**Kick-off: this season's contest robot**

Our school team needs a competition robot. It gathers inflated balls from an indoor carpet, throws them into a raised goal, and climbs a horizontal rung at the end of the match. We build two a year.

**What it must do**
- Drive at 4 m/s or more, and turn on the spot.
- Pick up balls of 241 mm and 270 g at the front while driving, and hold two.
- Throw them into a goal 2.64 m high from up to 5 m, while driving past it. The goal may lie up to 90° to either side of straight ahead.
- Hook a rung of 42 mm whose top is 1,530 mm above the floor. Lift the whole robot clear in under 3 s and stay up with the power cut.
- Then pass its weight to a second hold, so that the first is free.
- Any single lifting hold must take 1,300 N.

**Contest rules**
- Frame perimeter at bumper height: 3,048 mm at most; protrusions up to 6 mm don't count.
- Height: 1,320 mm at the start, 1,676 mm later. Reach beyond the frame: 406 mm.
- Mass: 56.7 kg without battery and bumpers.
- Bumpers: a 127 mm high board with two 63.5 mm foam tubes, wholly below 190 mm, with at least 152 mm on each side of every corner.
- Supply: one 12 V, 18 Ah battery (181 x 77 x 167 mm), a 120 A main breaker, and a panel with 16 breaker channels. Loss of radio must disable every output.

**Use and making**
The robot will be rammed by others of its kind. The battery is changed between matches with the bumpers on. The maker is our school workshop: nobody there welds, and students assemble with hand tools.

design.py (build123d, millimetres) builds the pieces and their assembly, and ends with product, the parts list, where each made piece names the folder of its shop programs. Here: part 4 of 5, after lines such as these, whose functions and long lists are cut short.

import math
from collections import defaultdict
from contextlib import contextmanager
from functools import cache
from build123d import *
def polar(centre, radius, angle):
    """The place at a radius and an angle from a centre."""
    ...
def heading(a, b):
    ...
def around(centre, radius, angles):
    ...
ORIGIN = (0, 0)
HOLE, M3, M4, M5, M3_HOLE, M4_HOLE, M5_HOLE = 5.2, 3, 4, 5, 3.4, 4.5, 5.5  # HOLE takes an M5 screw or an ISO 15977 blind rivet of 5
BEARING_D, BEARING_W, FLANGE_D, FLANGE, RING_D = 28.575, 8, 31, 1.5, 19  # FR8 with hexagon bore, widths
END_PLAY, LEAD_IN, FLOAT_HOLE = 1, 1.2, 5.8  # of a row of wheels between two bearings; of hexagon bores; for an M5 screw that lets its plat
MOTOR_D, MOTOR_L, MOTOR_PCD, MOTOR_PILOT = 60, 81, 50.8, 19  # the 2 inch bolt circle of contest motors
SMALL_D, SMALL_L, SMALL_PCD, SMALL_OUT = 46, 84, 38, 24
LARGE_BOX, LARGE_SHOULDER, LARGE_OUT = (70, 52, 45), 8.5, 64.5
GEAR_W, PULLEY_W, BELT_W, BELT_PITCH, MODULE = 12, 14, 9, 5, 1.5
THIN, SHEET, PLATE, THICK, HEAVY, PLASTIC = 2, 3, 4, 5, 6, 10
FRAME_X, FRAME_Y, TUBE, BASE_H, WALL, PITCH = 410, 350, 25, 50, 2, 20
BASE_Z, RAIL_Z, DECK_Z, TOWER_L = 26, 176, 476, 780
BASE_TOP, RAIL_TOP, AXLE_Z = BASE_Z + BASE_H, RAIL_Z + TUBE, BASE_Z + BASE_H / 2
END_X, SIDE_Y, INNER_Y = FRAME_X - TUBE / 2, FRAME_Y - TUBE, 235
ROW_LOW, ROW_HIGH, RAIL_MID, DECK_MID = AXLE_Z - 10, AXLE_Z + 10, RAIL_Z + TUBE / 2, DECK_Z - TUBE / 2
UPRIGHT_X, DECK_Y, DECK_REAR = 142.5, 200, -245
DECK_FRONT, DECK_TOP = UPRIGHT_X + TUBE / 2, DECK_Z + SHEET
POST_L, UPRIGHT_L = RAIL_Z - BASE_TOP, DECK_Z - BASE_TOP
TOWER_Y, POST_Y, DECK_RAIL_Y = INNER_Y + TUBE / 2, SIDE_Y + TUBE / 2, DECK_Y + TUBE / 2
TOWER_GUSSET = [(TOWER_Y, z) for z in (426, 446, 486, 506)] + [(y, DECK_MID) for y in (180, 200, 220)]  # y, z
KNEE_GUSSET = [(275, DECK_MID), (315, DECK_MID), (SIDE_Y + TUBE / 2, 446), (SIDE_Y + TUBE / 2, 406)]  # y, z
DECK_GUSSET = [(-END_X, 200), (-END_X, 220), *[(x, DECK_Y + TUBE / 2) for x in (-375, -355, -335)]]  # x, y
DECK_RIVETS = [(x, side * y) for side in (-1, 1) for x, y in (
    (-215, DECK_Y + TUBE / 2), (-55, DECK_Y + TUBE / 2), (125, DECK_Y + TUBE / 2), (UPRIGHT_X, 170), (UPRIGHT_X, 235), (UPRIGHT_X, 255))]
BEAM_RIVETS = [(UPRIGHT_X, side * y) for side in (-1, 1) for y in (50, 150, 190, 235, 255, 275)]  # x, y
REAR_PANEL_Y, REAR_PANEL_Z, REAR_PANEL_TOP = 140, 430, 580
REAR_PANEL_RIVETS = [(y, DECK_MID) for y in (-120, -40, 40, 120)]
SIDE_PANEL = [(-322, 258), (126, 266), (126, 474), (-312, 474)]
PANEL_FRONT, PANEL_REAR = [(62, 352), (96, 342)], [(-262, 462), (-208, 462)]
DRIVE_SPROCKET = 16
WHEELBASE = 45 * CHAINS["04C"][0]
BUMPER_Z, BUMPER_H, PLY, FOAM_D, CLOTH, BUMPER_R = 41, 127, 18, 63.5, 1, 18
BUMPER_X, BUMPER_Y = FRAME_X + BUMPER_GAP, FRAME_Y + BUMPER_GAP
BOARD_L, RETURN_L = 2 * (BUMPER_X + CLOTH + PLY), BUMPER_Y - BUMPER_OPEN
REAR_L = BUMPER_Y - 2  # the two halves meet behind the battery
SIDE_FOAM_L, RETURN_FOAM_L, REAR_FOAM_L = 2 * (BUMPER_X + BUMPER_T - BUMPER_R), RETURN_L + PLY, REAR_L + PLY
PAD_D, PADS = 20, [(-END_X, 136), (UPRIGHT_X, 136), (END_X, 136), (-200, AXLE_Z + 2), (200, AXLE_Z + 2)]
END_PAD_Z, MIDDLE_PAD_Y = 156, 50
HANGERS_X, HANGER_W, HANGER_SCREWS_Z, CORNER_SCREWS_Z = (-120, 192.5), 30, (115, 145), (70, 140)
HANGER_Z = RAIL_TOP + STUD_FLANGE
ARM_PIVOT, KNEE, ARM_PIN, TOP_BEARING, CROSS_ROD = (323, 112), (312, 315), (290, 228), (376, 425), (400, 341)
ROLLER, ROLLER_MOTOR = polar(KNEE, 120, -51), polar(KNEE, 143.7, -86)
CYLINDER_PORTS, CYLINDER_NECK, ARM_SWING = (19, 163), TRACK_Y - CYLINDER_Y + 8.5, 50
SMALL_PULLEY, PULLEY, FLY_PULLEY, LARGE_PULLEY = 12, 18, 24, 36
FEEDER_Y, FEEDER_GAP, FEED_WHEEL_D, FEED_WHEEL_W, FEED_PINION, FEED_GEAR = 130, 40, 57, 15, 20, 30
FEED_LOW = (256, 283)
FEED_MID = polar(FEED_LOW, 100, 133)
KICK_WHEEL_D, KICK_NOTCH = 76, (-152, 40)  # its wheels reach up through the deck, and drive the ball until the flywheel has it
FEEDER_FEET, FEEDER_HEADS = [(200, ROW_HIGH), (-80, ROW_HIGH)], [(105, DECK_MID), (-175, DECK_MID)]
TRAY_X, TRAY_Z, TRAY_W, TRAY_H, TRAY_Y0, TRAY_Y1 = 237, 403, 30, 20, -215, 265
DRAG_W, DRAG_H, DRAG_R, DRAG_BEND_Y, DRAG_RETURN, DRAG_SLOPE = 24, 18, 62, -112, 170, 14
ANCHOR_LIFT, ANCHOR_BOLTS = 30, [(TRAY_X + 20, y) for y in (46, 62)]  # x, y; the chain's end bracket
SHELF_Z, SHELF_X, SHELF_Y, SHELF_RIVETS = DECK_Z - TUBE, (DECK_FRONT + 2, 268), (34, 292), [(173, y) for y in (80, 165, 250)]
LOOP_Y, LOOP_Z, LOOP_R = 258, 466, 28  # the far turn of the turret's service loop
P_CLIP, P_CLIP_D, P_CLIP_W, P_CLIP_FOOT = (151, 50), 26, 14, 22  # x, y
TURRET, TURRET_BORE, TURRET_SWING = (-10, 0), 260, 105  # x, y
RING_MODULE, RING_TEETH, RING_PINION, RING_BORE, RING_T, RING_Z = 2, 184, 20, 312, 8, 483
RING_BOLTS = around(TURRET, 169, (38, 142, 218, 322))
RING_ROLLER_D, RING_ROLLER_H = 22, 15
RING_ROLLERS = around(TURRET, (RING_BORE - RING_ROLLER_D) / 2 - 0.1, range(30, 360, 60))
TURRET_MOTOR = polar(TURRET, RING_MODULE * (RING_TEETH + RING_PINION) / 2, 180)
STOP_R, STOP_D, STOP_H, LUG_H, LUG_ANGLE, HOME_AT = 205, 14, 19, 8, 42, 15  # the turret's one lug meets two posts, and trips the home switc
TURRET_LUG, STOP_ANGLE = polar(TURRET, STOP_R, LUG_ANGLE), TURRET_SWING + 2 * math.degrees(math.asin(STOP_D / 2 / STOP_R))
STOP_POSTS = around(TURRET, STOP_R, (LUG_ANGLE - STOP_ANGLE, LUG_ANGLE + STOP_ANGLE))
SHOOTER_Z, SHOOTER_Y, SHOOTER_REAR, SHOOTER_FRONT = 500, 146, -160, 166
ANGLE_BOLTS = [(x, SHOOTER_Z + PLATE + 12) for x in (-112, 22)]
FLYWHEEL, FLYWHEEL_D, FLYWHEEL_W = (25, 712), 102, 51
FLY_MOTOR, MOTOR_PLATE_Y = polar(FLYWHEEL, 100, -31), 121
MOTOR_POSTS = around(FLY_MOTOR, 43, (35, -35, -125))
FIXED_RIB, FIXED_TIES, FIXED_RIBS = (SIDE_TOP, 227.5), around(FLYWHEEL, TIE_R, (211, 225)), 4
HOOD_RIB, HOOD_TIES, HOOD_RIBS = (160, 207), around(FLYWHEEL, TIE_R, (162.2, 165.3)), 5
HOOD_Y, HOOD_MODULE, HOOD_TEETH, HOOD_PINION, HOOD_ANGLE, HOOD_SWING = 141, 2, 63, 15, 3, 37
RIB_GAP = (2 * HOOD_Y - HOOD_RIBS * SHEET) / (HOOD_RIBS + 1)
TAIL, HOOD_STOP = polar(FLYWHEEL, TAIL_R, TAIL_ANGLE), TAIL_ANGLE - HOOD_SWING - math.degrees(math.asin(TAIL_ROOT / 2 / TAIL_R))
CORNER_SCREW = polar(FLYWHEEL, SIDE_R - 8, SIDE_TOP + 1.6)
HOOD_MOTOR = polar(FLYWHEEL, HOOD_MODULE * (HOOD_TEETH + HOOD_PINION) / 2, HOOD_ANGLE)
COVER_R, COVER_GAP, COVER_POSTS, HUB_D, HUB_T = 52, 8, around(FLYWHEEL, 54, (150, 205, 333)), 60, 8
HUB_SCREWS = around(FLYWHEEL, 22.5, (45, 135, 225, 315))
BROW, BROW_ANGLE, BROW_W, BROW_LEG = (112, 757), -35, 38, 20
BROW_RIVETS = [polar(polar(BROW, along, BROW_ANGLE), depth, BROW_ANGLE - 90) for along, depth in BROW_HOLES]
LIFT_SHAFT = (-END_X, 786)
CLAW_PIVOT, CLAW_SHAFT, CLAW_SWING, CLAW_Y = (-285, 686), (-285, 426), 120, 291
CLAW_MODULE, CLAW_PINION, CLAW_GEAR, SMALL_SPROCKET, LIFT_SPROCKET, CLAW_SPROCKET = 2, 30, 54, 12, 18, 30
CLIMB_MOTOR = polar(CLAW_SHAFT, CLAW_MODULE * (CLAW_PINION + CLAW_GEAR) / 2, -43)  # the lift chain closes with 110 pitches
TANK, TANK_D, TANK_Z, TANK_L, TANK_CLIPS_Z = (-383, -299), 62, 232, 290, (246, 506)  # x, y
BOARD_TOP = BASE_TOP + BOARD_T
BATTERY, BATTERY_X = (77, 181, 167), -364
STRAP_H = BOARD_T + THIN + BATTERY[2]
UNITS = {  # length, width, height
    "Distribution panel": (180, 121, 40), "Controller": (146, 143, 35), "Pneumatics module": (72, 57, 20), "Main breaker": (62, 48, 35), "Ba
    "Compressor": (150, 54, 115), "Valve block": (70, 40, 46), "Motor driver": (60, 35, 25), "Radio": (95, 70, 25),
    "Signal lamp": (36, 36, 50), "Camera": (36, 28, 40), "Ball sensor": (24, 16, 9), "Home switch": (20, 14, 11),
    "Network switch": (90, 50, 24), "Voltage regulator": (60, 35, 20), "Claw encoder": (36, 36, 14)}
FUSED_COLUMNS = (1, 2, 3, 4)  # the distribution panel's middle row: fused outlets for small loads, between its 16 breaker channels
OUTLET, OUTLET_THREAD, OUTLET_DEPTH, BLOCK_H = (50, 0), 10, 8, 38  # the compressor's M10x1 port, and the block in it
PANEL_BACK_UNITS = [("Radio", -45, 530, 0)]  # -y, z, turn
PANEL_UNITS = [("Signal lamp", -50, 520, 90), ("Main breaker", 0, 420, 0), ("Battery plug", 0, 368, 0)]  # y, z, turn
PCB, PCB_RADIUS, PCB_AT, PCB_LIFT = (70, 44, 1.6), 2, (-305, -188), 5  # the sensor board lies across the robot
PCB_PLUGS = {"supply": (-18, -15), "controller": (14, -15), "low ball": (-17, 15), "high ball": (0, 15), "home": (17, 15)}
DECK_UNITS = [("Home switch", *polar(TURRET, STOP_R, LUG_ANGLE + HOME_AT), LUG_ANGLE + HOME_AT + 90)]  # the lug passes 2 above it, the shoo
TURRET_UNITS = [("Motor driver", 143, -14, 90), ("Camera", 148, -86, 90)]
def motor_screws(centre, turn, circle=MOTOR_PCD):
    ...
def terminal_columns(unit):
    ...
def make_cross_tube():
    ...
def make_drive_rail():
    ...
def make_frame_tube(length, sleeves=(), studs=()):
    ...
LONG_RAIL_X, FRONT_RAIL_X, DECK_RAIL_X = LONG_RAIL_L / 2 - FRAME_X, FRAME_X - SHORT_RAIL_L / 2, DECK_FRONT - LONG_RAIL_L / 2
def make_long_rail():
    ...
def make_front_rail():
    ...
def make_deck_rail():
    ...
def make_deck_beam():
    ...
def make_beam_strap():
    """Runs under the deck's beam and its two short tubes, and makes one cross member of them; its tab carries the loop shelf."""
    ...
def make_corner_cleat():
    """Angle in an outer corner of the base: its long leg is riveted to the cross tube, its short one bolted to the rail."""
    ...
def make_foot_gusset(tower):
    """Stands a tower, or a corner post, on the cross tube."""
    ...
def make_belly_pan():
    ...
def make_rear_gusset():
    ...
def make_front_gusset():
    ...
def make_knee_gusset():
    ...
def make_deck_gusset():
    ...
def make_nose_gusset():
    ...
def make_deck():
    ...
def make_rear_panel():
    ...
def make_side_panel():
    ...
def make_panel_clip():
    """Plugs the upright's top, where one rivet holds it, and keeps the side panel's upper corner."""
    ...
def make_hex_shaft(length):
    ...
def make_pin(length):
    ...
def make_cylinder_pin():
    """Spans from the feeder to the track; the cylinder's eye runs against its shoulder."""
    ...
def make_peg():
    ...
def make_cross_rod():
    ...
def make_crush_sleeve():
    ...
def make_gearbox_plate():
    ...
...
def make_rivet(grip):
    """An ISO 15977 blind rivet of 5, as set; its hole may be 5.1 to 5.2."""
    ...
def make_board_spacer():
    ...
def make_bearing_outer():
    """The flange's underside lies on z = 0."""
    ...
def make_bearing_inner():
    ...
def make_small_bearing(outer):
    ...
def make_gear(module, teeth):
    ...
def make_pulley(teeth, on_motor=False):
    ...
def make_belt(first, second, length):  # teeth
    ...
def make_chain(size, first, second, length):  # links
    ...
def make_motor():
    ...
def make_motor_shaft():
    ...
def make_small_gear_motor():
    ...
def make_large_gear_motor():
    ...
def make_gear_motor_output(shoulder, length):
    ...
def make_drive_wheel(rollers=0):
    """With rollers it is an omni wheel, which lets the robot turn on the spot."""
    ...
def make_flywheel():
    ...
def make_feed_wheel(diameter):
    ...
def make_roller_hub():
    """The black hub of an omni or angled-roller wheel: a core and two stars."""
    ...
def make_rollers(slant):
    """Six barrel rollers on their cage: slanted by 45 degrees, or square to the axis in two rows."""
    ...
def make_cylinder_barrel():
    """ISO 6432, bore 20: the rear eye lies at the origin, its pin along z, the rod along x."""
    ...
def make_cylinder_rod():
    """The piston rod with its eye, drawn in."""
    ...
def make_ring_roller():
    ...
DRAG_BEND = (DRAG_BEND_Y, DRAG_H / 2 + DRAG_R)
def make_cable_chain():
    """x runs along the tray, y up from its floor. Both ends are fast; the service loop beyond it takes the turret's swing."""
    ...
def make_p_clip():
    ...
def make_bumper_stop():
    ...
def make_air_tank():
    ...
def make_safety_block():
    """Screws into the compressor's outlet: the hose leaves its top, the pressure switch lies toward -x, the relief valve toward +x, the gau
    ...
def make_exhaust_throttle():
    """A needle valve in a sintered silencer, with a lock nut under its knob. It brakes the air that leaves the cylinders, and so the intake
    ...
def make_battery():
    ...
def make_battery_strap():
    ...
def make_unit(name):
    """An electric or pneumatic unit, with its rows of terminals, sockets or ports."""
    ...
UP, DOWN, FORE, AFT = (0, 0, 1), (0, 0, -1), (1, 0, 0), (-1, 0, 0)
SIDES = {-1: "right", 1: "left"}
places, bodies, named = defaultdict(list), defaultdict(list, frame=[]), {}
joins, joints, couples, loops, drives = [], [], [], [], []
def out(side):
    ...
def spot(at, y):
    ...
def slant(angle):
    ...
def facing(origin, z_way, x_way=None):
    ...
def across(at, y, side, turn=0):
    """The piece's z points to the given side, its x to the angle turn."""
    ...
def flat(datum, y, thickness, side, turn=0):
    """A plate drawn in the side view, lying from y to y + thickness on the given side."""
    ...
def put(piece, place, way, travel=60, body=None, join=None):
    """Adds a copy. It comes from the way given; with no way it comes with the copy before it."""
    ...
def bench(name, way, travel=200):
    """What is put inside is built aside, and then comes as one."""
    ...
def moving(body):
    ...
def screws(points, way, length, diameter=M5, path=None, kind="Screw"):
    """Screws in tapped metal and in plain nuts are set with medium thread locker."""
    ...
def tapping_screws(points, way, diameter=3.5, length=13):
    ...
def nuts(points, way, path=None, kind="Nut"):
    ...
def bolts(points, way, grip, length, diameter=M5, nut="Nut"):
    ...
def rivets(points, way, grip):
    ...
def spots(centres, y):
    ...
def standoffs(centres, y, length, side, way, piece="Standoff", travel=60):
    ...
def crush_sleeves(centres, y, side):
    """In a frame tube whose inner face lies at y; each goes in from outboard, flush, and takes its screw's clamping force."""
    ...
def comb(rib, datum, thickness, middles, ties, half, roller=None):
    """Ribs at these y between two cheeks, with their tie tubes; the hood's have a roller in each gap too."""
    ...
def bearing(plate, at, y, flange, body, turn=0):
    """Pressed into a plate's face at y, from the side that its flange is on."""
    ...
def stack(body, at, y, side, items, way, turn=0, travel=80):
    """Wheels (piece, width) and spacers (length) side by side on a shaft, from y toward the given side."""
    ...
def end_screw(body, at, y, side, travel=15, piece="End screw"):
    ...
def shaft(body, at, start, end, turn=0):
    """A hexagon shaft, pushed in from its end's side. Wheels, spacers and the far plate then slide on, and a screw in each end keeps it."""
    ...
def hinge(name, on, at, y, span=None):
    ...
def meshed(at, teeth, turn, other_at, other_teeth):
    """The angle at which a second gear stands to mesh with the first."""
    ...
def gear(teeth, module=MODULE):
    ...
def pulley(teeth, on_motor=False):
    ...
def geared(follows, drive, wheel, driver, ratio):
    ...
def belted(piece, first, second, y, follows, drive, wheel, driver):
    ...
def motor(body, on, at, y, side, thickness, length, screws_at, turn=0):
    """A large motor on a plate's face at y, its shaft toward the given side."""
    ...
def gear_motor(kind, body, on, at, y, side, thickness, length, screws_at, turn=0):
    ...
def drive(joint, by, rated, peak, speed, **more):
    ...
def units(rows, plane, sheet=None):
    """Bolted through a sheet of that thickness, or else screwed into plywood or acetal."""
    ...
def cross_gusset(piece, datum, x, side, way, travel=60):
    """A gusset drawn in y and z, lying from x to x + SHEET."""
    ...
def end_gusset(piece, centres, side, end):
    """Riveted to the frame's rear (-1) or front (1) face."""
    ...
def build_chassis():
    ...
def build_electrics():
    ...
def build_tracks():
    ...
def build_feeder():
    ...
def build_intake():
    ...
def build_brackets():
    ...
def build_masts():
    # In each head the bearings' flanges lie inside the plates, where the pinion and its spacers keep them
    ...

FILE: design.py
def build_deck():
    put("Cross rail", Pos(-END_X, 0, DECK_MID) * Rot(0, 0, 90), FORE, 30)
    for side in SIDES:
        end_gusset("Tower gusset", TOWER_GUSSET, side, -1)
    front, back, under = TUBE - FRAME_X + PLATE, UPRIGHT_X - TUBE / 2 - SHEET, DECK_Z - TUBE - THIN
    with bench("rear panel", [(45, 0, 0), (0, 0, 300)]):
        put("Rear panel", facing((front, 0, REAR_PANEL_Z), AFT, out(-1)), UP)
        units(PANEL_BACK_UNITS, Plane((front - PLATE, 0, 0), out(-1), AFT), PLATE)
        units(PANEL_UNITS, Plane((front, 0, 0), out(1), FORE), PLATE)
    rivets([(front, *at) for at in REAR_PANEL_RIVETS], FORE, PLATE + WALL)
    with bench("front beam", UP):
        put("Beam strap", Pos(UPRIGHT_X, 0, under), UP)
        put("Deck beam", Pos(UPRIGHT_X, 0, DECK_MID) * Rot(0, 0, 90), UP)
        for side in SIDES:
            put("Short tube", Pos(UPRIGHT_X, side * (SIDE_Y - POST_L / 2), DECK_MID) * Rot(0, 0, 90), UP)
        rivets([(*at, under) for at in BEAM_RIVETS], DOWN, THIN + WALL)
        for side in SIDES:
            cross_gusset("Knee gusset", KNEE_GUSSET[0], back, side, AFT)
            rivets([(back, side * y, z) for y, z in KNEE_GUSSET[:2]], AFT, SHEET + WALL)
    for side, hand in SIDES.items():
        rivets([(back, side * y, z) for y, z in KNEE_GUSSET[2:]], AFT, SHEET + WALL)
        with bench(f"deck rail {hand}", UP):
            put("Deck rail", Pos(DECK_RAIL_X, side * DECK_RAIL_Y, DECK_MID) * Rot(90 - 90 * side, 0, 0), UP)
            crush_sleeves(FEEDER_HEADS, DECK_Y, side)
        screws(spots(FEEDER_HEADS, side * (DECK_Y + TUBE)), out(side), 35)
        put("Deck gusset", facing((-END_X, side * DECK_GUSSET[0][1], DECK_Z + SHEET * (side < 0)), (0, 0, side)), UP)
        rivets([(x, side * y, DECK_TOP) for x, y in DECK_GUSSET], UP, SHEET + WALL)
    turn = meshed(TURRET, RING_TEETH, 0, TURRET_MOTOR, RING_PINION)
    with bench("deck", UP):
        put("Deck", Pos(*TURRET, DECK_Z), UP)
        units(DECK_UNITS, Plane.XY.offset(DECK_TOP), SHEET)
        named["stop posts"] = [put("Stop post", Pos(*at, DECK_TOP), UP) for at in STOP_POSTS]
        screws([(*at, DECK_Z) for at in STOP_POSTS], DOWN, 16)
        with moving("turret"), bench("ring", UP):
            named["ring"] = put("Turret ring", Pos(*TURRET, RING_Z), UP)
            screws([(*at, RING_Z) for at in RING_BOLTS], DOWN, 30)
        for at in RING_ROLLERS:
            put("Ring roller", Pos(*at, DECK_TOP), (*polar(ORIGIN, 1, heading(at, TURRET)), 0), 30)
        bolts([(*at, DECK_TOP + RING_ROLLER_H) for at in RING_ROLLERS], UP, RING_ROLLER_H + SHEET, 25)
        face = DECK_Z - HEAVY
        put("Motor shim", Pos(*TURRET_MOTOR, face) * Rot(0, 0, 90), DOWN)
        by = [put("Turret gear motor", Pos(*TURRET_MOTOR, face) * Rot(0, 0, 90), DOWN),
              put("Turret motor output", Pos(*TURRET_MOTOR, face) * Rot(0, 0, turn), None, body="turret pinion")]
        screws([(*at, DECK_TOP) for at in motor_screws(TURRET_MOTOR, 90, SMALL_PCD)], UP, 16, M4)
        pinion = put(gear(RING_PINION, RING_MODULE)[0], Pos(*TURRET_MOTOR, face + SMALL_OUT - GEAR_W) * Rot(0, 0, turn), UP, body="turret pinion")
        put("End screw", Pos(*TURRET_MOTOR, face + SMALL_OUT), UP, 15, "turret pinion")
    rivets([(*at, DECK_TOP) for at in DECK_RIVETS], UP, SHEET + WALL)
    joints.append({"name": "turret", "type": "hinge", "on": "frame", "moves": "turret", "at": (*TURRET, RING_Z + RING_T / 2), "axis": UP, "range": [-TURRET_SWING, TURRET_SWING]})
    joints.append({"name": "turret pinion", "type": "hinge", "on": "frame", "moves": "turret pinion", "at": (*TURRET_MOTOR, face), "axis": UP})
    geared("turret pinion", "turret", pinion, named["ring"], -RING_TEETH / RING_PINION)
    drive("turret", by, 20, 60, 190)


def build_cable_way():
    tray = put("Chain tray", Pos(TRAY_X, 0, TRAY_Z) * Rot(0, 0, 90), UP)
    screws([(TRAY_X, -FEEDER_Y - PLASTIC / 2, TRAY_Z + WALL)], UP, 12, M4)
    put("Cable chain", facing((TRAY_X, 0, TRAY_Z + WALL), FORE, out(1)), UP)
    screws([(TRAY_X, FEEDER_Y + PLASTIC / 2, TRAY_Z + WALL + 1.5)], UP, 12, M4)
    for piece, y in (("Chain clip", 157), ("Chain clip", TRAY_Y1 - 2), ("Black chain clip", TRAY_Y0 + 14)):
        put(piece, across((TRAY_X, TRAY_Z + TRAY_H / 2), y, -1), UP, 30, join=(tray, "snap"))
    top = SHELF_Z + PLATE
    with bench("loop shelf", FORE):
        put("Loop shelf", Pos(*SHELF_RIVETS[0], SHELF_Z), UP)
        for k, at in enumerate(ANCHOR_BOLTS):
            put(f"Standoff {ANCHOR_LIFT}", Pos(*at, top), None if k else UP)
        screws([(*at, SHELF_Z) for at in ANCHOR_BOLTS], DOWN, 12)
    rivets([(*at, top) for at in SHELF_RIVETS], UP, PLATE + THIN)
    screws([(*at, top + ANCHOR_LIFT + SHEET) for at in ANCHOR_BOLTS], UP, 12)


def tie_rods(ties, face):
    for k, at in enumerate(ties):
        put(f"Tie rod {2 * (face + 8)}", across(at, face + 8, 1), None if k else out(1), 2 * face + 20)
    for side in SIDES:
        nuts(spots(ties, side * face), out(side))


def build_shooter():
    for at in RING_BOLTS:
        put("Tie tube 9", Pos(*at, RING_Z + RING_T), UP, body="turret")
    base_top, back, pulley_y = SHOOTER_Z + PLATE, SHOOTER_Y + PLATE, HOOD_Y - FLANGE - PULLEY_W
    cover_y, sectors, rib_pitch = back + COVER_GAP, {}, RIB_GAP + SHEET
    end, wheel, large = cover_y + PLATE + HUB_T + FLANGE, ("Flywheel", FLYWHEEL_W), pulley(FLY_PULLEY)
    gap = pulley_y - FLYWHEEL_W - END_PLAY / 2
    with moving("turret"):
        with bench("shooter base", UP):
            put("Shooter base", Pos(*TURRET, SHOOTER_Z), UP)
            for side, hand in SIDES.items():
                put(f"Shooter angle {hand}", Pos(0, side * SHOOTER_Y, base_top), UP)
            rivets([(*at, SHOOTER_Z) for at in ANGLE_RIVETS], DOWN, PLATE + WALL)
            units(TURRET_UNITS, Plane.XY.offset(base_top), PLATE)
            named["lug"] = put("Turret lug", Pos(*TURRET_LUG, SHOOTER_Z - LUG_H), DOWN)
            screws([(*TURRET_LUG, base_top)], UP, 12)
            put("P-clip", Pos(*P_CLIP, base_top), UP)
            bolts([(P_CLIP[0], P_CLIP[1] + P_CLIP_FOOT, SHOOTER_Z)], DOWN, PLATE + THIN, 16)
        nuts([(*at, base_top) for at in RING_BOLTS], UP)
        with bench("shooter", UP, 300):
            with moving("hood"), bench("hood", UP):
                for side in SIDES:
                    with bench(f"hood cheek {SIDES[side]}", out(side)):
                        sectors[side] = put("Hood sector", flat(FLYWHEEL, HOOD_Y, SHEET, side), UP)
                        bearing(sectors[side], FLYWHEEL, side * HOOD_Y, -side, "flywheel")
                    if side < 0:
                        shaft("flywheel", FLYWHEEL, -end, end)
                        rows = {FLANGE - HOOD_Y: [large, gap], -FLYWHEEL_W: [wheel, wheel], pulley_y - gap: [gap, large]}
                        wheels = [copy for y, row in rows.items() for copy in stack("flywheel", FLYWHEEL, y, 1, row, out(1), travel=2 * end)]
                        put("Tail bar", across(TAIL, -HOOD_Y, 1), out(1))
                        screws([spot(TAIL, -HOOD_Y - SHEET)], out(-1), 16)
                        comb("Hood rib", FLYWHEEL, SHEET, [(k - (HOOD_RIBS - 1) / 2) * rib_pitch for k in range(HOOD_RIBS)], HOOD_TIES, HOOD_Y, "Tail roller")
                screws([spot(TAIL, HOOD_Y + SHEET)], out(1), 16)
                top = slant(HOOD_RIB[0] - 90)
                put("Hood cap", facing(spot(polar(FLYWHEEL, 2 * THIN, HOOD_RIB[0] - 90), 0), top, slant(HOOD_RIB[0])), top)
                tie_rods(HOOD_TIES, CAP_SPAN // 2)
            for side, hand in SIDES.items():
                stack("flywheel", FLYWHEEL, side * (HOOD_Y - FLANGE + BEARING_W), side, [cover_y + PLATE + HUB_T - HOOD_Y - 2 * (BEARING_W - FLANGE)], out(side))
                with bench(f"shooter cheek {hand}", out(side)):
                    cheek = put("Shooter side", flat(FLYWHEEL, SHOOTER_Y, PLATE, side), UP)
                    put("Motor bearing outer", across(FLY_MOTOR, side * (SHOOTER_Y - FLANGE), side), out(-side), 15, join=(cheek, "press"))
                    put("Motor bearing inner", across(FLY_MOTOR, side * (SHOOTER_Y - FLANGE), side), None, body=f"flywheel rotor {hand}")
                    screws([spot(CORNER_SCREW, side * back)], out(side), 5, M4)
                    standoffs(COVER_POSTS, back, COVER_GAP, side, out(side), "Tie tube")
                    put("Shaft cover", flat(FLYWHEEL, cover_y, PLATE, side), out(side))
                    screws(spots(COVER_POSTS, side * (cover_y + PLATE)), out(side), 16, M4)
                    hub = put("Bearing hub", flat(FLYWHEEL, cover_y + PLATE, HUB_T, side), out(side))
                    screws(spots(HUB_SCREWS, side * (cover_y + PLATE + HUB_T)), out(side), 12, M4)
                    bearing(hub, FLYWHEEL, side * (cover_y + PLATE + HUB_T), side, "flywheel")
                end_screw("flywheel", FLYWHEEL, side * end, side)
            with bench("fixed ribs", [(60, 0, -10), (0, 0, -300)]):
                comb("Fixed rib", FLYWHEEL, SHEET, [(k - (FIXED_RIBS - 1) / 2) * rib_pitch for k in range(FIXED_RIBS)], FIXED_TIES, SHOOTER_Y)
            tie_rods(FIXED_TIES, back)
            for side, hand in SIDES.items():
                rotor, outward = f"flywheel rotor {hand}", out(side)
                with bench(f"shooter motor {hand}", [[0, -14 * side, 0], [200, 0, 0]]):
                    put("Shooter motor plate", flat(FLY_MOTOR, MOTOR_PLATE_Y, PLATE, side), UP)
                    standoffs(MOTOR_POSTS, MOTOR_PLATE_Y + PLATE, SHOOTER_Y - MOTOR_PLATE_Y - PLATE, side, outward)
                    screws(spots(MOTOR_POSTS, side * MOTOR_PLATE_Y), out(-side), 12)
                    by = motor(rotor, "turret", FLY_MOTOR, side * MOTOR_PLATE_Y, side, PLATE, 12, 59)
                    (small,) = stack(rotor, FLY_MOTOR, side * pulley_y, side, [pulley(PULLEY, True)], outward)
                    joins.append([small, by[1], "glue"])
                    put("Sleeve 3.5", across(FLY_MOTOR, side * (pulley_y + PULLEY_W), side), outward, body=rotor)  # keeps the outer bearing in its seat
                    if side < 0:
                        turn = meshed(FLYWHEEL, HOOD_TEETH, HOOD_ANGLE, HOOD_MOTOR, HOOD_PINION)
                        hood_by = gear_motor("Hood", "hood pinion", "turret", HOOD_MOTOR, -MOTOR_PLATE_Y, -1, PLATE, 12, 20, turn)
                        (pinion,) = stack("hood pinion", HOOD_MOTOR, GEAR_W - MOTOR_PLATE_Y - SMALL_OUT, -1, [gear(HOOD_PINION, HOOD_MODULE)], outward, turn)
                        end_screw("hood pinion", HOOD_MOTOR, -MOTOR_PLATE_Y - SMALL_OUT, -1)
                screws(spots(MOTOR_POSTS, side * back), outward, 12)
                belted("Flywheel belt", FLY_MOTOR, FLYWHEEL, side * (pulley_y + PULLEY_W / 2), rotor, "flywheel", small, wheels[0 if side < 0 else -1])
            top = slant(BROW_ANGLE + 90)
            put("Brow", facing(spot(BROW, 0), top, slant(BROW_ANGLE)), top)
            for side in SIDES:
                rivets(spots(BROW_RIVETS, side * back), out(side), PLATE + THIN)
        for side in SIDES:
            bolts(spots(ANGLE_BOLTS, side * back), out(side), PLATE + WALL, 16)
    hinge("flywheel", "turret", FLYWHEEL, 0)
    hinge("hood", "turret", FLYWHEEL, 0, [0, HOOD_SWING])
    geared("hood pinion", "hood", pinion, sectors[-1], -HOOD_TEETH / HOOD_PINION)
    drive("flywheel", by, 1.6, 5, 28000)  # both motors; one is named
    drive("hood", hood_by, 15, 30, 60)


def build_trim():
    with bench("reservoir", out(-1)):
        tank = put("Air tank", Pos(*TANK, TANK_Z), UP)
        for z, way in zip(TANK_CLIPS_Z, (DOWN, UP)):
            put("Tank clip", Pos(*TANK, z), way, 90, join=(tank, "clamp"))
            bolts([(TANK[0] + TANK_SCREW, TANK[1] - TANK_EARS / 2, z)], out(-1), TANK_EARS, 16, M3, "Small nut")
            put("Hexagon bolt", facing((-END_X, -INNER_Y - TUBE - TANK_WALL, z), out(-1), UP), UP, 15)
    nuts([(-END_X, -INNER_Y, z) for z in TANK_CLIPS_Z], out(1))
    battery = put("Battery", Pos(BATTERY_X, 0, BOARD_TOP + THIN), [[0, 0, 82], [-200, 0, 0]])
    put("Battery strap", facing((BATTERY_X, 0, BASE_TOP + STRAP_H / 2), FORE, out(1)), "tied", join=(battery, "tie"))  # closed by hook and loop
    for side, colour in ((-1, "Red"), (1, "Blue")):
        put(f"{colour} side panel", flat(SIDE_PANEL[0], FRAME_Y - SHEET, SHEET, side), out(side))
        screws(spots(PANEL_FRONT + PANEL_REAR, side * FRAME_Y), out(side), 10)
    put("Panel clip", Pos(UPRIGHT_X, -SIDE_Y - TUBE / 2, DECK_Z), UP)
    rivets([(UPRIGHT_X, -FRAME_Y, DECK_Z - PITCH / 2)], out(-1), WALL + SHEET)

def build_bumpers():
    middle, board_y, foam_r, ends = BUMPER_Z + BUMPER_H / 2, BUMPER_Y + CLOTH, FOAM_D / 2, {-1: "Rear", 1: "Return"}
    for side, colour in ((-1, "Blue"), (1, "Red")):
        for at, tube in zip(PADS, (named["post", side, -1], named["upright", side], named["post", side, 1], *2 * [named["rail", side]])):
            put("Bumper stop", across(at, side * FRAME_Y, side), out(side), 20, join=(tube, "glue"))
        for end, y, z, tube in ((1, POST_Y, END_PAD_Z, named["post", side, 1]), (-1, POST_Y, END_PAD_Z, named["post", side, -1]),
                                (-1, TOWER_Y, END_PAD_Z, named["tower", side]), (-1, MIDDLE_PAD_Y, PADS[-1][1], named["cross tube", -1])):
            put("Bumper stop", facing((end * FRAME_X, side * y, z), (end, 0, 0)), (end, 0, 0), 20, join=(tube, "glue"))
        with bench(f"bumper {SIDES[side]}", [(0, 0, 16), (0, side * 400, 0)]):
            put("Bumper board", flat((0, middle), board_y, PLY, side), UP)
            for end, name in ends.items():
                put(f"{name} board", facing((end * (BUMPER_X + CLOTH), side * board_y, middle), (end, 0, 0), out(-side)), out(-side))
            tapping_screws([(x, side * (board_y + PLY), middle + z) for x, z in CORNER_SCREWS], out(side), 4.2, 45)
            for z in (middle - foam_r, middle + foam_r):
                put("Side foam", facing((-SIDE_FOAM_L / 2, side * (board_y + PLY + foam_r), z), FORE), out(side))
                for end, name in ends.items():
                    put(f"{name} foam", across((end * (BOARD_L / 2 + foam_r), z), side * (board_y + PLY), -side), (end, 0, 0))
            place = Pos(0, side * BUMPER_Y, BUMPER_Z - CLOTH) * Rot(0, 0, 90 - 90 * side)
            cover = put(f"{colour} bumper cover", place, UP, 150)
            put(f"{colour} bottom cloth", place, DOWN, join=(cover, "sew"))
            for x in HANGERS_X:
                put("Bumper hanger", Pos(x, side * POST_Y, HANGER_Z) * Rot(0, 0, 90 - 90 * side), out(-side))
            tapping_screws([(x, side * (BUMPER_Y - THIN), middle + z) for x, z in HANGER_SCREWS], out(-side), 4.2, 16)
        nuts([(x, side * POST_Y, HANGER_Z + THIN) for x in HANGERS_X], UP)


for build in (build_chassis, build_electrics, build_brackets, build_tracks, build_feeder, build_intake, build_deck, build_cable_way, build_masts, build_shooter, build_bumpers, build_trim):
    build()


# ---------------------------------------------------------------- cables and air lines

def port(copy, at, way=UP):
    """Where a lead leaves a placed copy: its body, the place and the direction."""
    piece, number = copy.rsplit("-", 1)
    plane = Plane(places[piece][int(number) - 1])
    return next(body for body, names in bodies.items() if copy in names), plane.from_local_coords(at), plane.from_local_coords(way) - plane.origin


def terminal(unit, column=0, row=0, number=1):
    return port(f"{unit}-{number}", (terminal_columns(unit)[column], row * (UNITS[unit][1] - 10) / 2, UNITS[unit][2]))


def channel(column, row):
    return terminal("Distribution panel", column, row)


def tail(copy, depth=MOTOR_L, off=ORIGIN):
    return port(copy, (*off, -depth), DOWN)


def plug(name):
    return port("Sensor board-1", (*PCB_PLUGS[name], PCB[2]))


def air_port(number, end):
    return port(f"Cylinder barrel-{number}", (CYLINDER_PORTS[end], -22, 0), (0, -1, 0))


def on(body, *points):
    return [(body, point) for point in points]


def in_chain(aside, up):
    """A lane through the cable chain, from its lower end to its upper end."""
    r = DRAG_R - up
    floor = [(y, DRAG_BEND[1] - r) for y in range(TRAY_Y1 + 5, DRAG_BEND_Y + 10, -PITCH)]
    bend = around(DRAG_BEND, r, range(270, 90 - DRAG_SLOPE, -16))
    back = [polar(polar(DRAG_BEND, r, 90 - DRAG_SLOPE), along, -DRAG_SLOPE) for along in range(10, DRAG_RETURN + PITCH + 1, PITCH)]
    return [(TRAY_X + aside, y, TRAY_Z + WALL + z) for y, z in floor + bend + back]


def to_turret(aside, up):
    """The lane through the chain, round the service loop, through the P-clip on the shooter base and up, clear of the ball."""
    turn, clip_z = (TRAY_X - LOOP_R, LOOP_Y), SHOOTER_Z + PLATE + P_CLIP_D / 2 - up
    entry = (P_CLIP[0] + P_CLIP_W / 2, P_CLIP[1] + TRAY_X - 2 * LOOP_R - P_CLIP[0] - P_CLIP_W / 2)
    loop = [(*at, LOOP_Z - up) for at in [(TRAY_X + aside, LOOP_Y - 40), *around(turn, LOOP_R + aside, range(0, 181, 45)), (TRAY_X - 2 * LOOP_R - aside, LOOP_Y - 40)]]
    r = entry[1] - P_CLIP[1] - aside
    clip = [(entry[0] + r, entry[1] + PITCH), *around(entry, r, (0, -45, -90)), (entry[0] - P_CLIP_W, P_CLIP[1] + aside)]
    rise = around((clip[-1][0], clip_z + P_CLIP_D + up), P_CLIP_D + up, (225, 180))
    return in_chain(aside, up) + loop + on("turret", *[(*at, clip_z) for at in clip], *[(x, clip[-1][1], z) for x, z in rise])


def main_stud(unit, end, up=0):
    """A heavy lead leaves the right (-1) or left (1) end of the breaker or the battery plug."""
    return port(f"{unit}-1", (end * UNITS[unit][0] / 2, up, 10), (end, 0, 0))


def flank(copy, way, up=8):
    """A lead that leaves one of a unit's long sides."""
    return port(copy, (0, way * UNITS[copy.rsplit("-", 1)[0]][1] / 2, up), (0, way, 0))


def run(cores, start, via, end):
    """Lays the cores side by side from one port to another; a place on the way belongs to the frame unless it names its body."""
    stops = [start[:2], *[(stop[0], Vector(stop[1])) if isinstance(stop[0], str) else ("frame", Vector(stop)) for stop in via], end[:2]]
    legs = [(b[1] - a[1]).normalized() for a, b in zip(stops, stops[1:])]
    ways = [start[2], *[(a + b).normalized() for a, b in zip(legs, legs[1:])], -end[2]]
    spread = 0 if len(cores) == 1 else cores[0][0] / 2 / math.sin(math.pi / len(cores))
    for k, (diameter, finish) in enumerate(cores):
        through, side = [], Vector(1, 1, 1)
        for (body, point), way in zip(stops, ways):
            side = (side - way * side.dot(way)).normalized()
            a, b = polar(ORIGIN, spread, 360 * k / len(cores))
            through.append([body, tuple(point + side * a + way.cross(side) * b), tuple(way)])
        cables.append({"d": diameter, "finish": finish, "through": through})


PLUS, MINUS, BUS = "#d8202c plastic", "#17181a plastic", "#c8cf4a plastic"
MAIN_PLUS, MAIN_MINUS, POWER, LIGHT = [(9, PLUS)], [(9, MINUS)], [(3.6, PLUS), (3.6, MINUS)], [(2.4, PLUS), (2.4, MINUS)]
CAN, PHASES, SIGNAL, ETHERNET, AIR = [(2.4, BUS)], [(6, MINUS)], [(3, MINUS)], [(4.5, MINUS)], [(6, "#3d8fe0 plastic")]
PAIR, FEED, GEARED = [(1.6, PLUS), (1.6, MINUS)], POWER + CAN, LARGE_BOX[2] + MOTOR_L

# Rails: 12 V, 120 A from the battery through its plug and the main breaker to the distribution panel (16 mm2); 5 V, 0.2 A from the sensor board.
# 40 A channels, 4 mm2: four drive motors, lift, claw, roller and two flywheel motors, each with its driver and encoder in its end cap.
# 30 A channels, 4 mm2: the drivers of the feeder, kicker, turret and hood; one sleeve takes phases and encoders on to each gear motor.
# The lift's and the claw's drivers lift their spring brakes; the first reads the masts' home switch, the second the claw's absolute encoder.
# 20 A channel: pneumatics module (compressor, valve, pressure switch). 10 A: controller. 2 A fuse: sensor board.
# 5 A fuse: the voltage regulator, which holds the network switch, and with it radio and camera, at 12 V while the motors pull the battery down.
# The network switch links controller, radio and camera, and feeds the last two. The controller feeds the signal lamp, and reads the ball sensors
# and the turret's home switch through the sensor board. All drivers hang on its CAN bus, which runs out and back beside each feed.
# Stop: the driver's stop button or loss of radio disables every driver and the valve, and both brakes close; the main breaker cuts all power.
# The cable chain's ends are fast. The service loop lies on its shelf and the deck; with 500 of length it follows the turret's 105 degrees each way.
cables = []
run(MAIN_PLUS, port("Battery-1", (28, 76, BATTERY[2] - 1)), [(-340, 86, 305), (-358, 94, 350), (-369, 72, 374)], main_stud("Battery plug", 1, 8))
run(MAIN_MINUS, port("Battery-1", (28, -76, BATTERY[2] - 1)), [(-337, -58, 292), (-345, 35, 298), (-362, 72, 325), (-370, 64, 352)], main_stud("Battery plug", 1, -8))
run(MAIN_PLUS, main_stud("Battery plug", -1, 8), [(-371, *at) for at in around((-40.5, 405), 29, range(240, 119, -30))], main_stud("Main breaker", -1, 14))
run(MAIN_PLUS, main_stud("Main breaker", 1), [(-358, 78, 414), (-322, 104, 345), (-298, 72, 205)], channel(0, 1))
run(MAIN_MINUS, main_stud("Battery plug", -1, -8), [(-356, -82, 350), (-312, -92, 285), (-292, -64, 185)], channel(0, -1))
run(FEED, channel(8, -1), [(-118, -60, 146), (-73, -81, 144), (-37, -94, 134)], tail("Motor-2"))
run(FEED, channel(7, -1), [(-136, -56, 146), (22, -86, 140)], tail("Motor-1"))
run(FEED, channel(8, 1), [(-118, 60, 145), (-81, 76, 146), (-40, 90, 136)], tail("Motor-4"))
run(FEED, channel(7, 1), [(-136, 57, 146), (21, 86, 140)], tail("Motor-3"))
run(FEED, channel(1, -1), [(-265, -59, 151), (-238, -102, 282), (-222, -121, 364)], tail("Claw gear motor-1", GEARED))
run(FEED, channel(1, 1), [(-266, 57, 140), (-257, 71, 194), (-252, 80, 223), (-236, 103, 301), (-223, 116, 359)], tail("Lift gear motor-1", GEARED))
run(FEED, channel(6, -1), [(-155, -58, 147), (-120, -69, 141), (8, -79, 134), (172, -157, 79), (237, -207, 77), (281, -211, 95), (313, -187, 113), spot(ARM_PIVOT, -165)] + on("arm right", (323, -135, 120), (322, -128, 149)), tail("Motor-5"))
run(FEED, channel(5, -1), [(-173, -62, 149), (-10, -162, 84), (99, -193, 70)], terminal("Motor driver", 0, 0, 1))
run(FEED, channel(4, -1), [(-176, -56, 156), (-110, -93, 112), (-10, -132, 95), (81, -158, 81)], terminal("Motor driver", 0, 0, 2))
run(FEED, channel(6, 1), [(-154, 65, 149), (-11, 164, 82), (99, 192, 70)], terminal("Motor driver", 0, 0, 3))
run(PHASES, terminal("Motor driver", 2, 0, 1), [(160, -198, 72), (233, -216, 86), (277, -220, 127), (280, -235, 248), (277, -298, 283), (263, -299, 308)],
    tail("Feeder gear motor-1", SMALL_L))
run(PHASES, terminal("Motor driver", 2, 0, 2), [(115, -146, 101), (-50, -172, 258), (-92, -280, 345), (-108, -304, 390)], tail("Feeder gear motor-2", SMALL_L))
run(PHASES, terminal("Motor driver", 2, 0, 3), [(136, 192, 80), (37, 88, 136), (-126, 65, 292), (-206, 6, 363)], tail("Turret gear motor-1", SMALL_L))
run(POWER, channel(5, 1), [(-181, 56, 142), (-126, 60, 159), (-53, 80, 183), (36, 133, 218), (135, 158, 320), (190, 197, 369), (200, 223, 378), (214, 283, 391), (231, 286, 403)] + to_turret(5, -2.8)
    + on("turret", (126, 47, 568), (122, 14, 600), (114, -7, 628)), tail("Motor-6", off=(0, -18)))
run(POWER, channel(4, 1), [(-197, 55, 146), (-55, 96, 157), (23, 139, 214), (128, 167, 320), (208, 304, 397)] + to_turret(-5, -2.8)
    + on("turret", (128, 39, 570), (121, 15, 603), (117, 12, 630)), tail("Motor-7", off=(0, 18)))
run(POWER, channel(3, 1), [(-219, 59, 144), (-115, 109, 153), (-31, 131, 173), (59, 181, 287), (208, 309, 409)] + to_turret(0, 3.3)
    + on("turret", (126, 43, 561), (145, 21, 561)), terminal("Motor driver", 2, 0, 4))
run(CAN, terminal("Controller", 6, 1), [(-126, 210, 133), (19, 161, 234), (229, 297, 416)] + to_turret(7.5, 4.5)
    + on("turret", (126, 36, 570), (141, -4, 556)), port("Motor driver-4", (4, 0, UNITS["Motor driver"][2])))
run(ETHERNET, terminal("Network switch", 3, -1), [(-262, 186, 142), (-150, 198, 150), (-64, 185, 166), (20, 156, 258), (71, 225, 307), (213, 298, 408)] + to_turret(-6.8, 4)
    + on("turret", (128, 37, 566), (162, -24, 585), (152, -72, 574)), terminal("Camera"))
run(CAN, port("Motor driver-4", (-4, 0, UNITS["Motor driver"][2])), on("turret", (135, -8, 575), (135, -15, 635)), tail("Motor-6", off=(18, 0)))
run(CAN, tail("Motor-6", off=(-18, 0)), on("turret", (112, 0, 610)), tail("Motor-7", off=(18, 0)))
run(PHASES, terminal("Motor driver", 0, 0, 4), on("turret", (141, -22, 580), (137, 6, 678)), tail("Hood gear motor-1", SMALL_L))
run(LIGHT, channel(2, 1), [(-241, 59, 140), (-219, 72, 140)], terminal("Controller", 2, -1))
run(LIGHT + CAN, channel(3, -1), [(-223, -65, 142), (-185, -128, 122)], terminal("Pneumatics module", 0, -1))
run(LIGHT, channel(2, -1), [(-250, -65, 142), (-287, -197, 111)], plug("supply"))
run(CAN, terminal("Controller", 5, -1), [(-149, 70, 136), (-139, -79, 121)], terminal("Pneumatics module", 2, 1))
run(LIGHT, terminal("Pneumatics module", 2, -1), [(-149, -135, 121), (-225, -163, 108), (-269, -168, 101), (-285, -195, 114)], port("Compressor-1", (-75, 0, 33), AFT))
run(PAIR, terminal("Pneumatics module", 1, -1), [(-166, -131, 119), (-235, -99, 145)], terminal("Valve block", 2, 1))
run(PAIR, terminal("Pneumatics module", 0, 1), [(-190, -105, 150), (-208, -185, 205)], port("Safety block-1", (-38, 0, BLOCK_H / 2 - 3), AFT))
run(LIGHT, channel(FUSED_COLUMNS[0], 0), [(-271, 14, 145), (-277, 45, 148), (-276, 75, 142), (-270, 120, 108), (-270, 200, 108), (-258, 226, 124)], terminal("Voltage regulator", 2))
run(LIGHT, terminal("Voltage regulator", 0), [(-285, 231, 128), (-312, 196, 131)], terminal("Network switch", 3, 1))
run(ETHERNET, terminal("Controller", 0, -1), [(-256, 96, 152), (-274, 126, 146)], terminal("Network switch", 1, -1))
run(SIGNAL, flank("Home switch-1", 1, 6), [(-410, 154, 99), (-402, 128, 125), (-345, 118, 205), (-262, 116, 300), (-236, 110, 350)], tail("Lift gear motor-1", GEARED, (0, 16)))
run(SIGNAL, flank("Claw encoder-1", 1), [(-285, -250, 600), (-268, -236, 500), (-258, -234, 440), (-240, -125, 405)], tail("Claw gear motor-1", GEARED, (16, 0)))
run(SIGNAL, terminal("Controller", 1, -1), [(-235, 66, 138), (-282, -110, 137), (-286, -134, 137)], plug("controller"))
run(SIGNAL, plug("low ball"), [(-312, -201, 111), (-248, -135, 139), (-109, 61, 133), (55, 129, 214), (111, 126, 207)], flank("Ball sensor-1", 1, 4))
run(SIGNAL, plug("high ball"), [(-320, -175, 115), (-122, 48, 158), (-86, 84, 214), (-50, 124, 337), (-8, 126, 400)], flank("Ball sensor-2", -1, 4))
run(SIGNAL, plug("home"), [(-316, -166, 109), (-266, -104, 174), (-150, 120, 215), (30, 222, 400), (70, 236, 470), (88, 218, 487), (108, 192, 486)], flank("Home switch-2", -1, 6))
run(ETHERNET, terminal("Network switch", 1, 1), [(-330, 128, 200), (-350, 118, 364), (-366, 92, 450), (-367, 50, 520), *[(x, 45, z) for x, z in around((-381.5, 585), 15.5, range(0, 181, 45))]],
    flank("Radio-1", 1, 12))
run(PAIR, terminal("Controller", 0, 1), [(-255, 208, 139), (-318, 163, 224), (-358, 118, 411), (-372, 75, 450), (-372, 10, 505)], flank("Signal lamp-1", -1, 10))
run(AIR, port("Safety block-1", (0, 0, BLOCK_H)), [(-160, -212, 266), (-200, -228, 262), (-312, -250, 195), (-367, -293, 190)], port("Air tank-1", (0, 0, -12), DOWN))
run(AIR, port("Air tank-1", (0, 0, TANK_L + 22)), [(-366, -282, 596), (-335, -215, 628), (-325, -120, 652), (-330, -20, 656), (-335, 40, 610), (-356, 51, 564), (-350, 44, 489), (-305, -27, 393), (-282, -90, 181)],
    terminal("Valve block", 0, 1))
run(AIR, terminal("Valve block", 0, -1), [(-260, -130, 165), (-85, -160, 180), (11, -228, 195), (69, -269, 273)], air_port(1, 0))
run(AIR, terminal("Valve block", 1, -1), [(-251, -127, 156), (-143, -139, 171), (13, -179, 179), (166, -257, 208), (189, -268, 216)], air_port(1, 1))
run(AIR, terminal("Valve block", 1, 1), [(-248, -86, 161), (-122, 0, 140), (17, 185, 276), (64, 262, 278)], air_port(2, 0))
run(AIR, terminal("Valve block", 2, -1), [(-233, -113, 159), (-112, 13, 152), (-6, 131, 270), (106, 243, 304), (183, 272, 221)], air_port(2, 1))


if __name__ == "__main__":
    assembly = Compound(children=[
        *[place * make_air_tank() for place in places["Air tank"]],  # Air tank
        *[place * make_rollers(45) for place in places["Angled rollers left"]],  # Angled rollers left
        *[place * make_rollers(-45) for place in places["Angled rollers right"]],  # Angled rollers right
        *[place * make_belt(SMALL_PULLEY, LARGE_PULLEY, math.dist(ROLLER_MOTOR, KNEE)) for place in places["Arm belt"]],  # Arm belt
        *[place * make_arm_plate() for place in places["Arm plate"]],  # Arm plate
        *[place * make_unit("Ball sensor") for place in places["Ball sensor"]],  # Ball sensor
        *[place * make_battery() for place in places["Battery"]],  # Battery
        *[place * make_battery_cradle() for place in places["Battery cradle"]],  # Battery cradle
        *[place * make_unit("Battery plug") for place in places["Battery plug"]],  # Battery plug
        *[place * make_battery_strap() for place in places["Battery strap"]],  # Battery strap
        *[place * make_beam_strap() for place in places["Beam strap"]],  # Beam strap
        *[place * make_bearing_disc() for place in places["Bearing disc"]],  # Bearing disc
        *[place * make_bearing_hub() for place in places["Bearing hub"]],  # Bearing hub
        *[place * make_bearing_inner() for place in places["Bearing inner"]],  # Bearing inner
        *[place * make_bearing_outer() for place in places["Bearing outer"]],  # Bearing outer
        *[place * make_belly_pan() for place in places["Belly pan"]],  # Belly pan
        *[place * make_chain_clip() for place in places["Black chain clip"]],  # Black chain clip
        *[place * make_screw(M5, 10) for place in places["Black screw M5x10"]],  # Black screw M5x10
        *[place * make_screw(M5, 20) for place in places["Black screw M5x20"]],  # Black screw M5x20
        *[place * make_bottom_cloth(-1) for place in places["Blue bottom cloth"]],  # Blue bottom cloth
        *[place * make_bumper_cover(-1) for place in places["Blue bumper cover"]],  # Blue bumper cover
        *[place * make_side_panel() for place in places["Blue side panel"]],  # Blue side panel
        *[place * make_board_spacer() for place in places["Board spacer"]],  # Board spacer
        *[place * make_bracket_inner() for place in places["Bracket inner"]],  # Bracket inner
        *[place * make_bracket_outer() for place in places["Bracket outer"]],  # Bracket outer
        *[place * make_bracket_web() for place in places["Bracket web"]],  # Bracket web
        *[place * make_brow() for place in places["Brow"]],  # Brow
        *[place * make_bumper_board() for place in places["Bumper board"]],  # Bumper board
        *[place * make_bumper_hanger() for place in places["Bumper hanger"]],  # Bumper hanger
        *[place * make_bumper_stop() for place in places["Bumper stop"]],  # Bumper stop
        *[place * make_cable_chain() for place in places["Cable chain"]],  # Cable chain
        *[place * make_unit("Camera") for place in places["Camera"]],  # Camera
        *[place * make_carriage() for place in places["Carriage"]],  # Carriage
        *[place * make_chain_clip() for place in places["Chain clip"]],  # Chain clip
        *[place * make_chain_tray() for place in places["Chain tray"]],  # Chain tray
        *[place * make_claw() for place in places["Claw"]],  # Claw
        *[place * make_chain("06B", SMALL_SPROCKET, CLAW_SPROCKET, math.dist(CLAW_SHAFT, CLAW_PIVOT)) for place in places["Claw chain"]],  # Claw chain
        *[place * make_unit("Claw encoder") for place in places["Claw encoder"]],  # Claw encoder
        *[place * make_large_gear_motor() for place in places["Claw gear motor"]],  # Claw gear motor
        *[place * make_gear_motor_output(LARGE_SHOULDER, LARGE_OUT) for place in places["Claw motor output"]],  # Claw motor output
        *[place * make_unit("Compressor") for place in places["Compressor"]],  # Compressor
        *[place * make_unit("Controller") for place in places["Controller"]],  # Controller
        *[place * make_corner_cleat() for place in places["Corner cleat"]],  # Corner cleat
        *[place * make_frame_tube(2 * INNER_Y) for place in places["Cross rail"]],  # Cross rail
        *[place * make_cross_rod() for place in places["Cross rod"]],  # Cross rod
        *[place * make_cross_tube() for place in places["Cross tube"]],  # Cross tube
        *[place * make_crush_sleeve() for place in places["Crush sleeve"]],  # Crush sleeve
        *[place * make_cylinder_barrel() for place in places["Cylinder barrel"]],  # Cylinder barrel
        *[place * make_cylinder_pin() for place in places["Cylinder pin"]],  # Cylinder pin
        *[place * make_cylinder_rod() for place in places["Cylinder rod"]],  # Cylinder rod
        *[place * make_deck() for place in places["Deck"]],  # Deck
        *[place * make_deck_beam() for place in places["Deck beam"]],  # Deck beam
        *[place * make_deck_gusset() for place in places["Deck gusset"]],  # Deck gusset
        *[place * make_deck_rail() for place in places["Deck rail"]],  # Deck rail
        *[place * make_unit("Distribution panel") for place in places["Distribution panel"]],  # Distribution panel
        *[place * make_chain("04C", DRIVE_SPROCKET, DRIVE_SPROCKET, WHEELBASE) for place in places["Drive chain"]],  # Drive chain
        *[place * make_drive_rail() for place in places["Drive rail"]],  # Drive rail
        *[place * make_drive_wheel() for place in places["Drive wheel"]],  # Drive wheel
        *[place * make_ear_brace() for place in places["Ear brace"]],  # Ear brace
        *[place * make_electronics_board() for place in places["Electronics board"]],  # Electronics board
        *[place * make_end_screw() for place in places["End screw"]],  # End screw
        *[place * make_exhaust_throttle() for place in places["Exhaust throttle"]],  # Exhaust throttle
        *[place * make_feed_wheel(FEED_WHEEL_D) for place in places["Feed wheel"]],  # Feed wheel
        *[place * make_belt(PULLEY, PULLEY, math.dist(FEED_LOW, FEED_MID)) for place in places["Feeder belt"]],  # Feeder belt
        *[place * make_small_gear_motor() for place in places["Feeder gear motor"]],  # Feeder gear motor
        *[place * make_gear_motor_output(SMALL_OUT - GEAR_W, SMALL_OUT) for place in places["Feeder motor output"]],  # Feeder motor output
        *[place * make_feeder_mount() for place in places["Feeder mount"]],  # Feeder mount
        *[place * make_feeder_plate() for place in places["Feeder plate"]],  # Feeder plate
        *[place * make_fixed_rib() for place in places["Fixed rib"]],  # Fixed rib
        *[place * make_flywheel() for place in places["Flywheel"]],  # Flywheel
        *[place * make_belt(PULLEY, FLY_PULLEY, math.dist(FLY_MOTOR, FLYWHEEL)) for place in places["Flywheel belt"]],  # Flywheel belt
        *[place * make_front_gusset() for place in places["Front gusset"]],  # Front gusset
        *[place * make_front_rail() for place in places["Front rail"]],  # Front rail
        *[place * make_gear(1.5, 12) for place in places["Gear m1.5 12T"]],  # Gear m1.5 12T
        *[place * make_gear(1.5, 20) for place in places["Gear m1.5 20T"]],  # Gear m1.5 20T
        *[place * make_gear(1.5, 24) for place in places["Gear m1.5 24T"]],  # Gear m1.5 24T
        *[place * make_gear(1.5, 30) for place in places["Gear m1.5 30T"]],  # Gear m1.5 30T
        *[place * make_gear(1.5, 42) for place in places["Gear m1.5 42T"]],  # Gear m1.5 42T
        *[place * make_gear(1.5, 48) for place in places["Gear m1.5 48T"]],  # Gear m1.5 48T
        *[place * make_gear(2, 15) for place in places["Gear m2 15T"]],  # Gear m2 15T
        *[place * make_gear(2, 20) for place in places["Gear m2 20T"]],  # Gear m2 20T
        *[place * make_gear(2, 30) for place in places["Gear m2 30T"]],  # Gear m2 30T
        *[place * make_gear(2, 54) for place in places["Gear m2 54T"]],  # Gear m2 54T
        *[place * make_gearbox_motor_plate() for place in places["Gearbox motor plate"]],  # Gearbox motor plate
        *[place * make_gearbox_plate() for place in places["Gearbox plate"]],  # Gearbox plate
        *[place * make_guide_roller() for place in places["Guide roller"]],  # Guide roller
        *[place * make_guide_shoe(False) for place in places["Guide shoe"]],  # Guide shoe
        *[place * make_head_plate() for place in places["Head plate"]],  # Head plate
        *[place * make_hex_shaft(47) for place in places["Hex shaft 47"]],  # Hex shaft 47
        *[place * make_hex_shaft(63) for place in places["Hex shaft 63"]],  # Hex shaft 63
        *[place * make_hex_shaft(66) for place in places["Hex shaft 66"]],  # Hex shaft 66
        *[place * make_hex_shaft(71) for place in places["Hex shaft 71"]],  # Hex shaft 71
        *[place * make_hex_shaft(78) for place in places["Hex shaft 78"]],  # Hex shaft 78
        *[place * make_hex_shaft(116) for place in places["Hex shaft 116"]],  # Hex shaft 116
        *[place * make_hex_shaft(308) for place in places["Hex shaft 308"]],  # Hex shaft 308
        *[place * make_hex_shaft(314.5) for place in places["Hex shaft 314.5"]],  # Hex shaft 314.5
        *[place * make_hex_shaft(335.5) for place in places["Hex shaft 335.5"]],  # Hex shaft 335.5
        *[place * make_hex_shaft(343) for place in places["Hex shaft 343"]],  # Hex shaft 343
        *[place * make_hex_shaft(555) for place in places["Hex shaft 555"]],  # Hex shaft 555
        *[place * make_hex_shaft(613) for place in places["Hex shaft 613"]],  # Hex shaft 613
        *[place * make_hex_shaft(653) for place in places["Hex shaft 653"]],  # Hex shaft 653
        *[place * make_hexagon_bolt(35) for place in places["Hexagon bolt"]],  # Hexagon bolt
        *[place * make_unit("Home switch") for place in places["Home switch"]],  # Home switch
        *[place * make_hood_cap() for place in places["Hood cap"]],  # Hood cap
        *[place * make_small_gear_motor() for place in places["Hood gear motor"]],  # Hood gear motor
        *[place * make_gear_motor_output(SMALL_OUT - GEAR_W, SMALL_OUT) for place in places["Hood motor output"]],  # Hood motor output
        *[place * make_hood_rib() for place in places["Hood rib"]],  # Hood rib
        *[place * make_hood_sector() for place in places["Hood sector"]],  # Hood sector
        *[place * make_hook_cheek() for place in places["Hook cheek"]],  # Hook cheek
        *[place * make_hook_core() for place in places["Hook core"]],  # Hook core
        *[place * make_feed_wheel(KICK_WHEEL_D) for place in places["Kicker wheel"]],  # Kicker wheel
        *[place * make_knee_gusset() for place in places["Knee gusset"]],  # Knee gusset
        *[place * make_chain("06B", SMALL_SPROCKET, LIFT_SPROCKET, math.dist(CLIMB_MOTOR, LIFT_SHAFT)) for place in places["Lift chain"]],  # Lift chain
        *[place * make_large_gear_motor() for place in places["Lift gear motor"]],  # Lift gear motor
        *[place * make_gear_motor_output(LARGE_SHOULDER, LARGE_OUT) for place in places["Lift motor output"]],  # Lift motor output
        *[place * make_long_rail() for place in places["Long rail"]],  # Long rail
        *[place * make_loop_shelf() for place in places["Loop shelf"]],  # Loop shelf
        *[place * make_end_screw() for place in places["Magnet screw"]],  # Magnet screw
        *[place * make_unit("Main breaker") for place in places["Main breaker"]],  # Main breaker
        *[place * make_mast() for place in places["Mast"]],  # Mast
        *[place * make_mast_foot() for place in places["Mast foot"]],  # Mast foot
        *[place * make_motor() for place in places["Motor"]],  # Motor
        *[place * make_small_bearing(False) for place in places["Motor bearing inner"]],  # Motor bearing inner
        *[place * make_small_bearing(True) for place in places["Motor bearing outer"]],  # Motor bearing outer
        *[place * make_unit("Motor driver") for place in places["Motor driver"]],  # Motor driver
        *[place * make_pulley(12, True) for place in places["Motor pulley 12T"]],  # Motor pulley 12T
        *[place * make_pulley(18, True) for place in places["Motor pulley 18T"]],  # Motor pulley 18T
        *[place * make_motor_shaft() for place in places["Motor shaft"]],  # Motor shaft
        *[place * make_motor_shim() for place in places["Motor shim"]],  # Motor shim
        *[place * make_unit("Network switch") for place in places["Network switch"]],  # Network switch
        *[place * make_nose_gusset() for place in places["Nose gusset"]],  # Nose gusset
        *[place * make_nut(M5, 8, 4.7, 6.2) for place in places["Nut"]],  # Nut
        *[place * make_rollers(0) for place in places["Omni rollers"]],  # Omni rollers
        *[place * make_drive_wheel(12) for place in places["Omni wheel"]],  # Omni wheel
        *[place * make_p_clip() for place in places["P-clip"]],  # P-clip
        *[place * make_panel_clip() for place in places["Panel clip"]],  # Panel clip
        *[place * make_peg() for place in places["Peg"]],  # Peg
        *[place * make_pin(26.5) for place in places["Pin 26.5"]],  # Pin 26.5
        *[place * make_pin(40) for place in places["Pin 40"]],  # Pin 40
        *[place * make_pin(60) for place in places["Pin 60"]],  # Pin 60
        *[place * make_pin(87) for place in places["Pin 87"]],  # Pin 87
        *[place * make_pivot_bracket() for place in places["Pivot bracket"]],  # Pivot bracket
        *[place * make_plain_nut(M5, 8, 4.7) for place in places["Plain nut"]],  # Plain nut
        *[place * make_unit("Pneumatics module") for place in places["Pneumatics module"]],  # Pneumatics module
        *[place * make_foot_gusset(False) for place in places["Post foot"]],  # Post foot
        *[place * make_pulley(18) for place in places["Pulley 18T"]],  # Pulley 18T
        *[place * make_pulley(24) for place in places["Pulley 24T"]],  # Pulley 24T
        *[place * make_pulley(36) for place in places["Pulley 36T"]],  # Pulley 36T
        *[place * make_rack() for place in places["Rack"]],  # Rack
        *[place * make_unit("Radio") for place in places["Radio"]],  # Radio
        *[place * make_ramp_rib() for place in places["Ramp rib"]],  # Ramp rib
        *[place * make_return_board(REAR_L) for place in places["Rear board"]],  # Rear board
        *[place * make_foam(REAR_FOAM_L) for place in places["Rear foam"]],  # Rear foam
        *[place * make_rear_gusset() for place in places["Rear gusset"]],  # Rear gusset
        *[place * make_rear_panel() for place in places["Rear panel"]],  # Rear panel
        *[place * make_bottom_cloth(1) for place in places["Red bottom cloth"]],  # Red bottom cloth
        *[place * make_bumper_cover(1) for place in places["Red bumper cover"]],  # Red bumper cover
        *[place * make_side_panel() for place in places["Red side panel"]],  # Red side panel
        *[place * make_return_board(RETURN_L) for place in places["Return board"]],  # Return board
        *[place * make_foam(RETURN_FOAM_L) for place in places["Return foam"]],  # Return foam
        *[place * make_ring_roller() for place in places["Ring roller"]],  # Ring roller
        *[place * make_rivet(3.5) for place in places["Rivet 3.5"]],  # Rivet 3.5
        *[place * make_rivet(4) for place in places["Rivet 4"]],  # Rivet 4
        *[place * make_rivet(5) for place in places["Rivet 5"]],  # Rivet 5
        *[place * make_rivet(6) for place in places["Rivet 6"]],  # Rivet 6
        *[place * make_rivet(7) for place in places["Rivet 7"]],  # Rivet 7
        *[place * make_rivet(12) for place in places["Rivet 12"]],  # Rivet 12
        *[place * make_rivet(14) for place in places["Rivet 14"]],  # Rivet 14

        *[place * make_rivet_stud() for place in places["Rivet stud"]],  # Rivet stud
        *[place * make_belt(PULLEY, PULLEY, math.dist(KNEE, ROLLER)) for place in places["Roller belt"]],  # Roller belt
        *[place * make_roller_hub() for place in places["Roller hub"]],  # Roller hub
        *[place * make_safety_block() for place in places["Safety block"]],  # Safety block
        *[place * make_screw(M3, 10) for place in places["Screw M3x10"]],  # Screw M3x10
        *[place * make_screw(M3, 12) for place in places["Screw M3x12"]],  # Screw M3x12
        *[place * make_screw(M3, 16) for place in places["Screw M3x16"]],  # Screw M3x16
        *[place * make_screw(M4, 5) for place in places["Screw M4x5"]],  # Screw M4x5
        *[place * make_screw(M4, 12) for place in places["Screw M4x12"]],  # Screw M4x12
        *[place * make_screw(M4, 16) for place in places["Screw M4x16"]],  # Screw M4x16
        *[place * make_screw(M4, 30) for place in places["Screw M4x30"]],  # Screw M4x30
        *[place * make_screw(M5, 10) for place in places["Screw M5x10"]],  # Screw M5x10
        *[place * make_screw(M5, 12) for place in places["Screw M5x12"]],  # Screw M5x12
        *[place * make_screw(M5, 16) for place in places["Screw M5x16"]],  # Screw M5x16
        *[place * make_screw(M5, 20) for place in places["Screw M5x20"]],  # Screw M5x20
        *[place * make_screw(M5, 25) for place in places["Screw M5x25"]],  # Screw M5x25
        *[place * make_screw(M5, 30) for place in places["Screw M5x30"]],  # Screw M5x30
